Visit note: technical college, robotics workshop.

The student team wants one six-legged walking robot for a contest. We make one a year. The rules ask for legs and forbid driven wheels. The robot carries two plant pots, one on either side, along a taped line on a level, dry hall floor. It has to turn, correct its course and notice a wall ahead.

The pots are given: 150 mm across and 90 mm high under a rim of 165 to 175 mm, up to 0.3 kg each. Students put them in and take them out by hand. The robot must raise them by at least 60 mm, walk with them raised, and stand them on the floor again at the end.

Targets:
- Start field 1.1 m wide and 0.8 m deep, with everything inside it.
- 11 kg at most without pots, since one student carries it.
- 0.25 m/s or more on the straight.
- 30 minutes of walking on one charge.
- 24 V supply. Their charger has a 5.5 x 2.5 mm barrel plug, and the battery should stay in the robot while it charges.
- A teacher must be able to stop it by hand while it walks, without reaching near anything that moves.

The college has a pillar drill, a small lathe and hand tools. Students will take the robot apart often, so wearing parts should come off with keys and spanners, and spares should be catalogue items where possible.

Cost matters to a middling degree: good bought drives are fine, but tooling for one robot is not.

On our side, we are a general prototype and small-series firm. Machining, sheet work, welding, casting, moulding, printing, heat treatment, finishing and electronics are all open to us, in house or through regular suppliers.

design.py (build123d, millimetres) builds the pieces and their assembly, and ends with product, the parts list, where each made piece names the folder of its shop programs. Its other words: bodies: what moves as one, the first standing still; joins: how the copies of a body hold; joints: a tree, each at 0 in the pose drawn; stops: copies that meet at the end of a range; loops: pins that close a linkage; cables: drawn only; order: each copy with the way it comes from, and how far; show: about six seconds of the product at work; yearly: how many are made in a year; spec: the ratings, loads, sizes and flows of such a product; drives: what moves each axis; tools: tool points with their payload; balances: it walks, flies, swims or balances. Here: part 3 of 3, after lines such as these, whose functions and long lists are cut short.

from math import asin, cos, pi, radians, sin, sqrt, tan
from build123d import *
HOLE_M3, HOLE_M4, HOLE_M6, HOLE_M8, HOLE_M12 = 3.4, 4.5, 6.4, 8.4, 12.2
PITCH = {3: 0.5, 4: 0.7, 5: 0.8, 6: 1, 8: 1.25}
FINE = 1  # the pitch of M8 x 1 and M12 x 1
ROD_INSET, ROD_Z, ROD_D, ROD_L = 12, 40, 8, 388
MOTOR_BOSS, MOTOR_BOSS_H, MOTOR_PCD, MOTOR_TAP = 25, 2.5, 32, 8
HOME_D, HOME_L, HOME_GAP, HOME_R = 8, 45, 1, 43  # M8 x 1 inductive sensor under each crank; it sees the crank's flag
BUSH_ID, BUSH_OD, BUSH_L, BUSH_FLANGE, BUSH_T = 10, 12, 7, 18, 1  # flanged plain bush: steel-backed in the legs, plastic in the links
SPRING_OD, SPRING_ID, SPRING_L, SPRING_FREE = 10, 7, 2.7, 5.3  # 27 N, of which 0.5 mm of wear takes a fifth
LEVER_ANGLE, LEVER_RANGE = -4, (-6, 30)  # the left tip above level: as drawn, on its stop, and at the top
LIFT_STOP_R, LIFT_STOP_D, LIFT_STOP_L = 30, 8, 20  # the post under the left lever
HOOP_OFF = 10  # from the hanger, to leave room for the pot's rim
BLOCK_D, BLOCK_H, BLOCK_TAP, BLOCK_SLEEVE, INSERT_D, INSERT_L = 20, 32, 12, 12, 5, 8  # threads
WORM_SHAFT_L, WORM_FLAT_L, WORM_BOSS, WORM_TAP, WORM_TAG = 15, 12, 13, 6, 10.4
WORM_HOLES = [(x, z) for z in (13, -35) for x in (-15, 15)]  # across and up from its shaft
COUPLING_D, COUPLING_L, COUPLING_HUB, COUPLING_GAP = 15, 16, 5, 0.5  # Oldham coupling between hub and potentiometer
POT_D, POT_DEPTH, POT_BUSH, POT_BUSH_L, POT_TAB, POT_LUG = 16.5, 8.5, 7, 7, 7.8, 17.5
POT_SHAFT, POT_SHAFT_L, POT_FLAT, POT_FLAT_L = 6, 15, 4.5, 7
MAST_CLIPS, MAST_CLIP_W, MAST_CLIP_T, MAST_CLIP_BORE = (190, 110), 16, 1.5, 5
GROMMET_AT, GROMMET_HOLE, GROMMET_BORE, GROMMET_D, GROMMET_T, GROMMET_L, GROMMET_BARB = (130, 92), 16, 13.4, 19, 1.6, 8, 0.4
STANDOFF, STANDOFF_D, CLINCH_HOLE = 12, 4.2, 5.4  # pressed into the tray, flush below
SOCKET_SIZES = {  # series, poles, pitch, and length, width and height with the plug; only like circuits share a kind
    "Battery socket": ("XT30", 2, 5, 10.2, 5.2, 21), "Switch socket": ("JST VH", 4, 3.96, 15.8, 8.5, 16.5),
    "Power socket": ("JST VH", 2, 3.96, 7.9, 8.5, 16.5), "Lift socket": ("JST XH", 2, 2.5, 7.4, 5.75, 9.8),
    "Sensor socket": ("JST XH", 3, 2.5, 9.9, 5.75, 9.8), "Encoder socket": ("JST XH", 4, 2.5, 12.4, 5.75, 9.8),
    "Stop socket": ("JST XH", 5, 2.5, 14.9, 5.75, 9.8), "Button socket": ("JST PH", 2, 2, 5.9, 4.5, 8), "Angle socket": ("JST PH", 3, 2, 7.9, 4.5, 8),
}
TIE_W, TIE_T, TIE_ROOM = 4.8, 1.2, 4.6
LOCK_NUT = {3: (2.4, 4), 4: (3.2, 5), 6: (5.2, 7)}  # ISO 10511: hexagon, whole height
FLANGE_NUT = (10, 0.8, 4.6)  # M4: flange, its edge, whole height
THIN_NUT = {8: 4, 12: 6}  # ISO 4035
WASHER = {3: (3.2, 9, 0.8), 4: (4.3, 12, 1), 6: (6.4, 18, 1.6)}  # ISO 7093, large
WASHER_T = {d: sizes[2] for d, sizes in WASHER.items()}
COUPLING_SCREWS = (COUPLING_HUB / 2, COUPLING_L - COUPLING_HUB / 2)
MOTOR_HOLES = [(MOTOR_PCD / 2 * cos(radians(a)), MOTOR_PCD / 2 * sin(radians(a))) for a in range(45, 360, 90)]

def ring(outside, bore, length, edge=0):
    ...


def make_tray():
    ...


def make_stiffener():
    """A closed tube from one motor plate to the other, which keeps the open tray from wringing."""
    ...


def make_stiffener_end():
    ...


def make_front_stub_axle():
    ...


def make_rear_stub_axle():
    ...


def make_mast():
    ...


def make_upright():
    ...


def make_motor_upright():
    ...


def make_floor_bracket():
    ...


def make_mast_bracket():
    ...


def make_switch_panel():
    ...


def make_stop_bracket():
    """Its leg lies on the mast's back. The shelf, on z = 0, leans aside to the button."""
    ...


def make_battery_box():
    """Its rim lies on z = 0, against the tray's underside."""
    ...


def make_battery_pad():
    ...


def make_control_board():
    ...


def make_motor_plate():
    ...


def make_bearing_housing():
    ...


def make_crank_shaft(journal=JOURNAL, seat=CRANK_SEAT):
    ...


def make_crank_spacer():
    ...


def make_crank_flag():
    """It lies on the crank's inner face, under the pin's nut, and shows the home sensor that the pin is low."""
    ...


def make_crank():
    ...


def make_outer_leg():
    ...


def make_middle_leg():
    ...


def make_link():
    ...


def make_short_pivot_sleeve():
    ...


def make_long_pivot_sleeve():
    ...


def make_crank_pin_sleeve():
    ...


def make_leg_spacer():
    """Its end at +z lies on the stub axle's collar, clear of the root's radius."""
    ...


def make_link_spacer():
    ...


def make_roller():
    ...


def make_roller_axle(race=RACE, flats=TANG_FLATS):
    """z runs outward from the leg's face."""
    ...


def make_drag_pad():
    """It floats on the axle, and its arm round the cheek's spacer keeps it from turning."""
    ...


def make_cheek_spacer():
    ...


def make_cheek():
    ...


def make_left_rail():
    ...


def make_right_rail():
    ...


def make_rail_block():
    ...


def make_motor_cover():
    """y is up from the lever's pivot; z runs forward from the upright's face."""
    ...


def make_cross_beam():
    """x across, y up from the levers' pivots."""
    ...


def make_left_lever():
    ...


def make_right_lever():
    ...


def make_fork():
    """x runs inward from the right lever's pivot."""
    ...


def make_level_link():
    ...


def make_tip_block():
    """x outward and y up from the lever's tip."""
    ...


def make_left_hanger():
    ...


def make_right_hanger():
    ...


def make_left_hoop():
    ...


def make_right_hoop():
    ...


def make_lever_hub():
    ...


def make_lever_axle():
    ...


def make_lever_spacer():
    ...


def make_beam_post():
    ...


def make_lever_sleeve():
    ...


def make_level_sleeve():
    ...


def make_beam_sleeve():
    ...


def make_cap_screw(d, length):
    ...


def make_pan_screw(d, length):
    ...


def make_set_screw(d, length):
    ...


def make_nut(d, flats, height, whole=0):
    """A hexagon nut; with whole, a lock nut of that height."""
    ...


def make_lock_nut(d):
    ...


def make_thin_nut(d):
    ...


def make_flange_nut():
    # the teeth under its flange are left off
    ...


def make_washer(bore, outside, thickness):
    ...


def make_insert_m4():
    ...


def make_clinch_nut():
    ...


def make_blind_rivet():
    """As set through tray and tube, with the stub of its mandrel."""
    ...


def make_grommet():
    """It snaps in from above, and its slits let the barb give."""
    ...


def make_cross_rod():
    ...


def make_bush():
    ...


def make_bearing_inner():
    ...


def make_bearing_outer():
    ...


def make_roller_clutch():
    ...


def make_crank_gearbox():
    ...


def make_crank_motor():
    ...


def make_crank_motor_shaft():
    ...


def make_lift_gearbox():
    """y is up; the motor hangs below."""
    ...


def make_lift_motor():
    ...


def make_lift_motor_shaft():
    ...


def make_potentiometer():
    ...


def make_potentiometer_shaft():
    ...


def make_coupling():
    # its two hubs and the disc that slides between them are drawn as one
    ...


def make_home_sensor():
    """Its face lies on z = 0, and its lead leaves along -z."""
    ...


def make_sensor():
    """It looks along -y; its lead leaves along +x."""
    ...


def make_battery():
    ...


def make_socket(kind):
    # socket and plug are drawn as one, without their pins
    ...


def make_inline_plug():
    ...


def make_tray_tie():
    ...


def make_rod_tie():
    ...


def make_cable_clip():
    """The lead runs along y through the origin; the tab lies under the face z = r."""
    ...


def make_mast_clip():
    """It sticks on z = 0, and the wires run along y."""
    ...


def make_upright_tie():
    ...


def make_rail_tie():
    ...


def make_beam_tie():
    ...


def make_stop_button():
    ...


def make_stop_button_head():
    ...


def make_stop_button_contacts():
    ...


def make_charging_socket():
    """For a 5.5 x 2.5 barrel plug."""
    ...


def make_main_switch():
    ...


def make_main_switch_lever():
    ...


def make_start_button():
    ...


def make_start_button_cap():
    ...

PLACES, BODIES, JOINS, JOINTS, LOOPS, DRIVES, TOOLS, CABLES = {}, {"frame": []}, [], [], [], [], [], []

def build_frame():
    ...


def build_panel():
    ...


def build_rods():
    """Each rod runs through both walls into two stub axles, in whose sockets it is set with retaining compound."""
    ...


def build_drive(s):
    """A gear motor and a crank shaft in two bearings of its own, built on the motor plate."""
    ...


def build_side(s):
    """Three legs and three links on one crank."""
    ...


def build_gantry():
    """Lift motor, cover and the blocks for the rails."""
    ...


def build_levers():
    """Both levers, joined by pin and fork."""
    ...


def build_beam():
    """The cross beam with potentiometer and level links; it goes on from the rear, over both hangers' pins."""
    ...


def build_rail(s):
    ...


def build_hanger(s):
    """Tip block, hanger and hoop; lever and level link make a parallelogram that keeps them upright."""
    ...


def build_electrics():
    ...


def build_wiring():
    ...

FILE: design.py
ORDER = [
    *build_frame(), *build_panel(), *build_rods(), *build_drive(-1), *build_drive(1), *build_side(-1), *build_side(1),
    *build_electrics(), *build_gantry(), *build_levers(), *build_hanger(-1), *build_hanger(1), *build_beam(), *build_rail(-1), *build_rail(1),
    *build_wiring(),
]


def copies(piece, part):
    return [place * part for place in PLACES[piece]]


if __name__ == "__main__":
    assembly = Compound(children=[
        *copies("Tray", make_tray()),  # Tray
        *copies("Clinch nut M4", make_clinch_nut()),  # Clinch nut M4
        *copies("Stiffener", make_stiffener()),  # Stiffener
        *copies("Stiffener end", make_stiffener_end()),  # Stiffener end
        *copies("Blind rivet", make_blind_rivet()),  # Blind rivet
        *copies("Mast", make_mast()),  # Mast
        *copies("Upright", make_upright()),  # Upright
        *copies("Motor upright", make_motor_upright()),  # Motor upright
        *copies("Floor bracket", make_floor_bracket()),  # Floor bracket
        *copies("Floor sensor", make_sensor()),  # Floor sensor
        *copies("Mast bracket", make_mast_bracket()),  # Mast bracket
        *copies("Mast sensor", make_sensor()),  # Mast sensor
        *copies("Switch panel", make_switch_panel()),  # Switch panel
        *copies("Charging socket", make_charging_socket()),  # Charging socket
        *copies("Charging socket nut", make_nut(12, 14, 4.3)),  # Charging socket nut
        *copies("Stop bracket", make_stop_bracket()),  # Stop bracket
        *copies("Stop button", make_stop_button()),  # Stop button
        *copies("Stop button head", make_stop_button_head()),  # Stop button head
        *copies("Stop button nut", make_washer(16, 20, 4)),  # Stop button nut
        *copies("Stop button contacts", make_stop_button_contacts()),  # Stop button contacts
        *copies("Start button", make_start_button()),  # Start button
        *copies("Start button cap", make_start_button_cap()),  # Start button cap
        *copies("Start button nut", make_nut(12, 14, 3)),  # Start button nut
        *copies("Main switch", make_main_switch()),  # Main switch
        *copies("Main switch lever", make_main_switch_lever()),  # Main switch lever
        *copies("Main switch nut", make_nut(12, 14, 2.5)),  # Main switch nut
        *copies("Cross rod", make_cross_rod()),  # Cross rod
        *copies("Front stub axle", make_front_stub_axle()),  # Front stub axle
        *copies("Rear stub axle", make_rear_stub_axle()),  # Rear stub axle
        *copies("Crank gearbox", make_crank_gearbox()),  # Crank gearbox
        *copies("Crank motor shaft", make_crank_motor_shaft()),  # Crank motor shaft
        *copies("Crank shaft", make_crank_shaft()),  # Crank shaft
        *copies("Bearing housing", make_bearing_housing()),  # Bearing housing
        *copies("Bearing inner ring", make_bearing_inner()),  # Bearing inner ring
        *copies("Bearing outer ring", make_bearing_outer()),  # Bearing outer ring
        *copies("Motor plate", make_motor_plate()),  # Motor plate
        *copies("Crank motor", make_crank_motor()),  # Crank motor
        *copies("Home sensor", make_home_sensor()),  # Home sensor
        *copies("Crank spacer", make_crank_spacer()),  # Crank spacer
        *copies("Crank flag", make_crank_flag()),  # Crank flag
        *copies("Crank", make_crank()),  # Crank
        *copies("Leg spacer", make_leg_spacer()),  # Leg spacer
        *copies("Roller", make_roller()),  # Roller
        *copies("Roller clutch", make_roller_clutch()),  # Roller clutch
        *copies("Cheek", make_cheek()),  # Cheek
        *copies("Drag pad", make_drag_pad()),  # Drag pad
        *copies("Drag spring", ring(SPRING_OD, SPRING_ID, SPRING_L)),  # Drag spring
        *copies("Outer leg", make_outer_leg()),  # Outer leg
        *copies("Leg bush", make_bush()),  # Leg bush
        *copies("Bush", make_bush()),  # Bush
        *copies("Roller axle", make_roller_axle()),  # Roller axle
        *copies("Cheek spacer", make_cheek_spacer()),  # Cheek spacer
        *copies("Middle leg", make_middle_leg()),  # Middle leg
        *copies("Shim", make_washer(BUSH_ID, 16, BUSH_T)),  # Shim
        *copies("Link", make_link()),  # Link
        *copies("Short pivot sleeve", make_short_pivot_sleeve()),  # Short pivot sleeve
        *copies("Link spacer", make_link_spacer()),  # Link spacer
        *copies("Long pivot sleeve", make_long_pivot_sleeve()),  # Long pivot sleeve
        *copies("Crank pin sleeve", make_crank_pin_sleeve()),  # Crank pin sleeve
        *copies("Standoff", ring(STANDOFF_D, 3, STANDOFF)),  # Standoff
        *copies("Control board", make_control_board()),  # Control board
        *copies("Power socket", make_socket("Power socket")),  # Power socket
        *copies("Encoder socket", make_socket("Encoder socket")),  # Encoder socket
        *copies("Sensor socket", make_socket("Sensor socket")),  # Sensor socket
        *copies("Button socket", make_socket("Button socket")),  # Button socket
        *copies("Battery socket", make_socket("Battery socket")),  # Battery socket
        *copies("Switch socket", make_socket("Switch socket")),  # Switch socket
        *copies("Lift socket", make_socket("Lift socket")),  # Lift socket
        *copies("Angle socket", make_socket("Angle socket")),  # Angle socket
        *copies("Stop socket", make_socket("Stop socket")),  # Stop socket
        *copies("Grommet", make_grommet()),  # Grommet
        *copies("Battery pad", make_battery_pad()),  # Battery pad
        *copies("Battery", make_battery()),  # Battery
        *copies("Battery box", make_battery_box()),  # Battery box
        *copies("Lift gearbox", make_lift_gearbox()),  # Lift gearbox
        *copies("Lift motor shaft", make_lift_motor_shaft()),  # Lift motor shaft
        *copies("Lift motor", make_lift_motor()),  # Lift motor
        *copies("Motor cover", make_motor_cover()),  # Motor cover
        *copies("Insert M4", make_insert_m4()),  # Insert M4
        *copies("Rail block", make_rail_block()),  # Rail block
        *copies("Block sleeve", ring(BLOCK_SLEEVE, HOLE_M6, BLOCK_D, 0.2)),  # Block sleeve
        *copies("Lift stop", ring(LIFT_STOP_D, 4.3, LIFT_STOP_L, 0.2)),  # Lift stop
        *copies("Lever hub", make_lever_hub()),  # Lever hub
        *copies("Left lever", make_left_lever()),  # Left lever
        *copies("Lever axle", make_lever_axle()),  # Lever axle
        *copies("Right lever", make_right_lever()),  # Right lever
        *copies("Lever spacer", make_lever_spacer()),  # Lever spacer
        *copies("Coupling", make_coupling()),  # Coupling
        *copies("Fork", make_fork()),  # Fork
        *copies("Lever sleeve", make_lever_sleeve()),  # Lever sleeve
        *copies("Potentiometer shaft", make_potentiometer_shaft()),  # Potentiometer shaft
        *copies("Cross beam", make_cross_beam()),  # Cross beam
        *copies("Potentiometer", make_potentiometer()),  # Potentiometer
        *copies("Potentiometer nut", make_nut(POT_BUSH, 10, 2.5)),  # Potentiometer nut
        *copies("Beam sleeve", make_beam_sleeve()),  # Beam sleeve
        *copies("Level link", make_level_link()),  # Level link
        *copies("Level sleeve", make_level_sleeve()),  # Level sleeve
        *copies("Beam post", make_beam_post()),  # Beam post
        *copies("Left rail", make_left_rail()),  # Left rail
        *copies("Right rail", make_right_rail()),  # Right rail
        *copies("Tip block", make_tip_block()),  # Tip block
        *copies("Left hanger", make_left_hanger()),  # Left hanger
        *copies("Left hoop", make_left_hoop()),  # Left hoop
        *copies("Right hanger", make_right_hanger()),  # Right hanger
        *copies("Right hoop", make_right_hoop()),  # Right hoop
        *copies("Hoop spacer", ring(6, 3.2, HOOP_OFF, 0.2)),  # Hoop spacer
        *copies("Inline plug", make_inline_plug()),  # Inline plug
        *copies("Motor lead plug", make_inline_plug()),  # Motor lead plug
        *copies("Mast clip", make_mast_clip()),  # Mast clip
        *copies("Cable clip", make_cable_clip()),  # Cable clip
        *copies("Upright tie", make_upright_tie()),  # Upright tie
        *copies("Rail tie", make_rail_tie()),  # Rail tie
        *copies("Beam tie", make_beam_tie()),  # Beam tie
        *copies("Tray tie", make_tray_tie()),  # Tray tie
        *copies("Rod tie", make_rod_tie()),  # Rod tie
        *copies("Cap screw M3x12", make_cap_screw(3, 12)),  # Cap screw M3x12
        *copies("Cap screw M3x16", make_cap_screw(3, 16)),  # Cap screw M3x16
        *copies("Cap screw M3x20", make_cap_screw(3, 20)),  # Cap screw M3x20
        *copies("Cap screw M3x25", make_cap_screw(3, 25)),  # Cap screw M3x25
        *copies("Cap screw M3x30", make_cap_screw(3, 30)),  # Cap screw M3x30
        *copies("Cap screw M4x30", make_cap_screw(4, 30)),  # Cap screw M4x30
        *copies("Cap screw M4x45", make_cap_screw(4, 45)),  # Cap screw M4x45
        *copies("Cap screw M4x55", make_cap_screw(4, 55)),  # Cap screw M4x55
        *copies("Cap screw M4x8", make_cap_screw(4, 8)),  # Cap screw M4x8
        *copies("Cap screw M6x25", make_cap_screw(6, 25)),  # Cap screw M6x25
        *copies("Cap screw M6x35", make_cap_screw(6, 35)),  # Cap screw M6x35
        *copies("Cap screw M6x45", make_cap_screw(6, 45)),  # Cap screw M6x45
        *copies("Cap screw M6x80", make_cap_screw(6, 80)),  # Cap screw M6x80
        *copies("Lock nut M3", make_lock_nut(3)),  # Lock nut M3
        *copies("Lock nut M4", make_lock_nut(4)),  # Lock nut M4
        *copies("Lock nut M6", make_lock_nut(6)),  # Lock nut M6
        *copies("Flange nut M4", make_flange_nut()),  # Flange nut M4
        *copies("Thin nut M8", make_thin_nut(8)),  # Thin nut M8
        *copies("Thin nut M12", make_thin_nut(12)),  # Thin nut M12
        *copies("Pan screw M3x20", make_pan_screw(3, 20)),  # Pan screw M3x20
        *copies("Pan screw M3x25", make_pan_screw(3, 25)),  # Pan screw M3x25
        *copies("Pan screw M3x6", make_pan_screw(3, 6)),  # Pan screw M3x6
        *copies("Pan screw M4x8", make_pan_screw(4, 8)),  # Pan screw M4x8
        *copies("Pan screw M4x10", make_pan_screw(4, 10)),  # Pan screw M4x10
        *copies("Pan screw M4x12", make_pan_screw(4, 12)),  # Pan screw M4x12
        *copies("Pan screw M4x16", make_pan_screw(4, 16)),  # Pan screw M4x16
        *copies("Pan screw M4x20", make_pan_screw(4, 20)),  # Pan screw M4x20
        *copies("Plated screw M4x50", make_cap_screw(4, 50)),  # Plated screw M4x50
        *copies("Plated screw M6x35", make_cap_screw(6, 35)),  # Plated screw M6x35
        *copies("Set screw M3x4", make_set_screw(3, 4)),  # Set screw M3x4
        *copies("Set screw M4x10", make_set_screw(4, 10)),  # Set screw M4x10
        *copies("Set screw M5x8", make_set_screw(5, 8)),  # Set screw M5x8
        *copies("Washer M3", make_washer(*WASHER[3])),  # Washer M3
        *copies("Washer M4", make_washer(*WASHER[4])),  # Washer M4
        *copies("Washer M6", make_washer(*WASHER[6])),  # Washer M6
    ])


def made(piece, material, finish):
    return {piece: {"folder": piece.lower().replace(" ", "_"), "material": material, "finish": finish}}


def bought(name, material, finish, grams, **more):
    return {"bought": name, "material": material, "finish": finish, "grams": grams, **more}


def thread(d, pitch, start, end, male=False, at=(0, 0)):
    return {"male": male, "d": d, "pitch": pitch, "from": [*at, start], "to": [*at, end]}

MADE = {
    ("aluminium 5052-H32", "aluminium"): ["Tray", "Mast", "Upright", "Motor upright", "Mast bracket", "Switch panel", "Stop bracket", "Cheek", "Left hoop", "Right hoop"],
    ("aluminium 5052-H32", "dark grey paint"): ["Floor bracket"],
    ("aluminium 6063-T6", "aluminium"): ["Stiffener"],
    ("aluminium 6061-T6", "aluminium"): [
        "Stiffener end", "Motor plate", "Outer leg", "Middle leg", "Link", "Left hanger", "Right hanger", "Lever hub", "Beam post", "Crank spacer", "Lever axle"],
    ("aluminium 6061-T6", "black paint"): ["Bearing housing", "Crank"],
    ("free-cutting steel 11SMnPb30", "blackened steel"): [
        "Crank shaft", "Short pivot sleeve", "Long pivot sleeve", "Crank pin sleeve", "Lever sleeve", "Level sleeve", "Beam sleeve"],
    ("steel C45", "blackened steel"): ["Front stub axle", "Rear stub axle"],
    ("tool steel O1", "steel"): ["Roller axle"],
    ("acetal (POM)", "white plastic"): [
        "Roller", "Leg spacer", "Link spacer", "Cheek spacer", "Lever spacer", "Rail block", "Left lever", "Right lever", "Level link", "Cross beam"],
    ("acetal (POM)", "black plastic"): ["Tip block", "Fork"],
    ("PVC", "white plastic"): ["Left rail", "Right rail"],
    ("PA12", "white plastic"): ["Motor cover", "Battery box"],
    ("foam", "black foam"): ["Battery pad"],
    ("stainless steel 304", "stainless steel"): ["Drag pad"],
    ("steel DC01", "zinc steel"): ["Crank flag"],
    ("FR4", "green"): ["Control board"],
}
# Screws that have no lock nut and go into metal are set with thread locker, which is left out of the joins
STANDARDS = {
    "Cap screw": ("ISO4762", "blackened steel"), "Plated screw": ("ISO4762", "zinc steel"), "Pan screw": ("ISO7045", "zinc steel"), "Set screw": ("ISO4026", "blackened steel")}
CRANK_MOTOR = "planetary gear motor 42 mm, 24 V, 110 rpm, 2.7 N m, encoder"
LIFT_MOTOR = "worm gear motor type 5840, 24 V, 0.6 A, 10 rpm, 3.5 N m, self-locking"
POTENTIOMETER = "potentiometer 10k linear, 16 mm case, M7 bush, D shaft"
STOP_BUTTON = "emergency stop switch for a 16 mm hole, mushroom head, twist release, 2 NC, 30 V 3 A"
START_BUTTON = "push button switch for a 12 mm hole, 1 NO, 30 V 2 A"
MAIN_SWITCH = "toggle switch for a 12 mm hole, on-on, SPDT, 10 A"
CHARGING_SOCKET = "DC barrel socket, panel 5.5 x 2.5, M12, 30 V 5 A"
AMPS = {"XT30": 15, "JST VH": 10, "JST XH": 3, "JST PH": 2}
PIECES = {
    **{name: entry for kind, names in MADE.items() for piece in names for name, entry in made(piece, *kind).items()},
    **{piece: {"bought": f"{standard} {piece.split()[-1]}", "finish": finish} for kind, (standard, finish) in STANDARDS.items() for piece in PLACES if piece.startswith(kind)},
    **{f"Lock nut M{d}": {"bought": f"ISO10511 M{d}", "finish": "zinc steel" if d < 6 else "blackened steel"} for d in LOCK_NUT},
    **{f"Thin nut M{d}": {"bought": f"ISO4035 M{d}x{FINE}", "finish": "zinc steel"} for d in THIN_NUT},
    **{f"Washer M{d}": bought(f"large washer ISO7093 M{d}, {WASHER[d][1]} x {WASHER_T[d]}, steel", "steel", finish, grams)
       for d, finish, grams in ((3, "blackened steel", 0.35), (4, "zinc steel", 0.8), (6, "zinc steel", 2.8))},
    **{piece: bought(f"aluminium round spacer M{d} x {length}, plain, outside {2 * d}", "aluminium", "aluminium", grams)
       for piece, d, length, grams in (("Hoop spacer", 3, HOOP_OFF, 0.55), ("Lift stop", 4, LIFT_STOP_L, 1.9), ("Block sleeve", 6, BLOCK_D, 4.4))},
    "Flange nut M4": bought("serrated flange nut M4, class 8, zinc plated", "steel, class 8", "zinc steel", 1.46, threads=[thread(4, PITCH[4], 0, FLANGE_NUT[2])]),
    "Clinch nut M4": {"bought": "CLINCH M4"},
    "Standoff": {"bought": f"STANDOFF M3x{STANDOFF}"},
    "Blind rivet": bought("blind rivet 4 x 8, dome, aluminium, grip 3 to 5", "aluminium AlMg3.5", "aluminium", 0.7, set=True),
    "Insert M4": {"bought": f"INSERT M4x{INSERT_L}"},
    "Cross rod": bought(f"hardened and ground shaft {ROD_D} h6 x {ROD_L}", "hardened shaft steel", "steel", 153),  # a footfall bends it to 200 MPa at most
    "Bearing inner ring": {"bought": "BEARING 6802"},
    "Bearing outer ring": {"bought": "BEARING 6802"},
    "Bush": bought("flanged plain bush 10 x 12 x 7, flange 18, plastic", "filled pa6 with solid lubricant", "white plastic", 0.56),
    "Leg bush": bought("flanged composite bush 10 x 12 x 7, flange 18", "mild steel strip with sintered bronze and PTFE lining", "tin-plated steel", 2.87),
    "Shim": bought("shim ring 10 x 16 x 1, steel, DIN 988", "steel", "steel", 1),
    "Drag spring": bought(
        f"multi-turn wave spring {SPRING_OD} x {SPRING_ID}, free length {SPRING_FREE}, 27 N at {SPRING_L}", "stainless spring steel 301", "stainless steel", 0.3),
    "Coupling": bought(
        f"Oldham coupling {COUPLING_D} x {COUPLING_L}, bores 6 and 6, for set screws, 0.5 mm of offset", "aluminium", "aluminium", 6,
        threads=[{"male": False, "d": 3, "pitch": PITCH[3], "from": [COUPLING_D / 2, 0, z], "to": [POT_SHAFT / 2, 0, z]} for z in COUPLING_SCREWS]),
    "Roller clutch": bought("one-way needle roller clutch and bearing HFL0615-KF-R, knurled cup, 6 x 10 x 15, 1.7 N m", "bearing steel", "steel", 4),
    "Crank gearbox": bought(CRANK_MOTOR, "steel and zinc", "steel", 350, threads=[thread(4, 0.7, 0, -MOTOR_TAP, at=at) for at in MOTOR_HOLES]),
    "Crank motor": bought(CRANK_MOTOR, "zinc steel", "zinc steel", 352),
    "Crank motor shaft": bought(CRANK_MOTOR, "steel C45", "steel", 12),
    "Lift gearbox": bought(LIFT_MOTOR, "zinc alloy", "zinc alloy", 230, threads=[thread(4, 0.7, 0, -WORM_TAP, at=at) for at in WORM_HOLES]),
    "Lift motor": bought(LIFT_MOTOR, "nickel steel", "nickel", 160),
    "Lift motor shaft": bought(LIFT_MOTOR, "steel", "steel", 19),
    "Potentiometer": bought(POTENTIOMETER, "zinc steel", "zinc steel", 6.5, threads=[thread(7, 0.75, 1, POT_BUSH_L, True)]),
    "Potentiometer shaft": bought(POTENTIOMETER, "aluminium", "aluminium", 1.6),
    "Potentiometer nut": bought(POTENTIOMETER, "nickel brass", "nickel", 0.8, threads=[thread(7, 0.75, 0, 2.5)]),
    "Floor sensor": bought("diffuse photoelectric sensor 10-30 V, 30 mA, NPN, 200 mm, 2 m lead", "pbt", "#2456b4 plastic", 15),
    "Mast sensor": bought("diffuse photoelectric sensor 10-30 V, 30 mA, NPN, 1 m, 2 m lead", "pbt", "#9c1a14 plastic", 15),
    "Home sensor": bought(
        f"inductive proximity sensor M8 x 1, {HOME_L} long, 2 mm, 10-30 V, 10 mA, NPN", "nickel brass", "nickel", 12, threads=[thread(HOME_D, FINE, 0, -HOME_L, True)]),
    "Battery": bought("NiMH battery pack 24 V 2.4 Ah, 20 x AA, with thermal cut-out, fuse and XT30 lead", "nickel steel cells in pvc", "#d4d6d8 plastic", 580),
    "Charging socket": bought(CHARGING_SOCKET, "pa6, glass-filled", "black plastic", 2.6, threads=[thread(12, FINE, -14, 0, True)]),
    "Charging socket nut": bought(CHARGING_SOCKET, "nickel brass", "nickel", 2.1, threads=[thread(12, FINE, 0, 4.3)]),
    "Stop button": bought(STOP_BUTTON, "pa6", "black plastic", 5, threads=[thread(16, 1, -9.5, -0.5, True)]),
    "Stop button head": bought(STOP_BUTTON, "pa6", "red plastic", 6),
    "Stop button nut": bought(STOP_BUTTON, "pa6", "grey plastic", 1.5, threads=[thread(16, 1, 0, 4)]),
    "Stop button contacts": bought(STOP_BUTTON, "pa6", "grey plastic", 5),
    "Start button": bought(START_BUTTON, "stainless steel 304", "stainless steel", 5, threads=[thread(12, 0.75, 0, -12, True)]),
    "Start button cap": bought(START_BUTTON, "stainless steel 304", "stainless steel", 0.8),
    "Start button nut": bought(START_BUTTON, "nickel brass", "nickel", 1.1, threads=[thread(12, 0.75, 0, 3)]),
    "Main switch": bought(MAIN_SWITCH, "thermoset plastic and brass", "grey plastic", 19, threads=[thread(12, 1, 0.5, 12, True)]),
    "Main switch lever": bought(MAIN_SWITCH, "brass", "chrome", 5.5),
    "Main switch nut": bought(MAIN_SWITCH, "brass", "nickel", 1.5, threads=[thread(12, 1, 0, 2.5)]),
    "Inline plug": bought("in-line connector, keyed, 3-pole, 3 A, plug and socket in a boot", "pa66", "#2458b8 plastic", 6),
    "Motor lead plug": bought("in-line connector, keyed, 2-pole, 10 A, plug and socket in a boot", "pa66", "white nylon", 6),
    **{f"{bar} tie": bought(f"nylon cable tie {TIE_W} wide, closed round the {bar.lower()}", "pa66", "white nylon", 0.7) for bar in ("Upright", "Rail", "Beam", "Tray", "Rod")},
    "Cable clip": bought("nylon clip for a 4 mm lead, one M4 hole", "pa6", "black plastic", 0.6),
    "Mast clip": bought(f"self-adhesive nylon clip for a {MAST_CLIP_BORE} mm bundle of wires", "pa66", "white nylon", 0.6),
    "Grommet": bought(f"nylon snap-in grommet for a {GROMMET_HOLE} mm hole, 2 mm panel", "pa66", "black plastic", 0.7),
    **{kind: bought(f"{series} {count}-pole keyed board connector with plug, {AMPS[series]} A", "pa66", "yellow plastic" if series == "XT30" else "white nylon", round(0.05 * count * pitch**2, 1))
       for kind, (series, count, pitch, *_) in SOCKET_SIZES.items()},
}

product = {
    "name": "Six-legged crank walker with lifting hoops",
    "yearly": 1,
    "pieces": PIECES,
    "bodies": BODIES,
    "joins": JOINS,
    "joints": JOINTS,
    "stops": [{"joint": "lift", "at": LEVER_RANGE[0] - LEVER_ANGLE, "between": ["Left lever-1", "Lift stop-1"]}],
    "loops": LOOPS,
    "drives": DRIVES,
    "tools": TOOLS,
    "balances": True,
    # 24 V      battery (29 V when full) on J1; 7.5 A fuse; main switch on J13: 3.5 A walking, 7.9 A with all motors stalled
    #           switched off, the fused battery lies on the charging socket instead, and charges in place
    # 24 V AUX  from the main switch through a 0.5 A resettable fuse: sensors, start button and converter, 0.2 A
    # 24 V VM   from the main switch through relay K1: the three bridges only. The start button (J8) charges VM through 22 ohm, so K1 closes
    #           without a surge; it then holds itself in through the stop button's first contact (J9), and stays out until the next start
    # 5 V       converter U4, 1 A: controller A1, encoders, potentiometer and pull-ups, 0.15 A
    # left crank motor    2.8 A, limited to 3.3 A   bridge U1 (0.2 ohm), J2, two 0.75 mm2 wires   encoder: J5, four wires   home sensor: J14
    # right crank motor   2.8 A, limited to 3.3 A   bridge U2 (0.2 ohm), J3, two 0.75 mm2 wires   encoder: J6, four wires   home sensor: J15
    # lift motor          0.6 A, limited to 1 A     bridge U3, J4, two 0.25 mm2 wires   potentiometer: J7, three wires; the worm is its brake
    # sensors             24 V, 30 mA at most, NPN, each behind a diode   J10 right floor, J11 mast, J12 left floor
    # The stop button's second contact (J9) puts all three bridges to sleep, whatever relay and controller do.
    # At the start the levers rise, and the cranks go one at a time, a low one first, to an edge of their flags and on to the top.
    # Whenever both home sensors answer, both crank motors stop, and the cranks then find home as at the start. If both still answer, the motors
    # stay off until the robot is on a crate and the start button, which A1 reads too, has been held for five seconds; the left crank then goes
    # to the top alone. The robot walks with the levers up and the cranks half
    # a turn apart, steers by parking one crank with its pin on top while the other makes whole turns, and lowers only with both parked so.
    "cables": CABLES,
    "order": ORDER,
    "show": [
        {"move": {"lift": 33}, "seconds": 1},
        {"move": {"left crank": 206}, "seconds": 0.5},
        {"move": {"left crank": 926, "right crank": 720}, "seconds": 2.4, "steady": True},
        {"move": {"left crank": 1466}, "seconds": 1.6, "steady": True},
        {"move": {"lift": -2}, "seconds": 1},
    ],
    "spec": {"grams": 8000, "volts": 24},
}
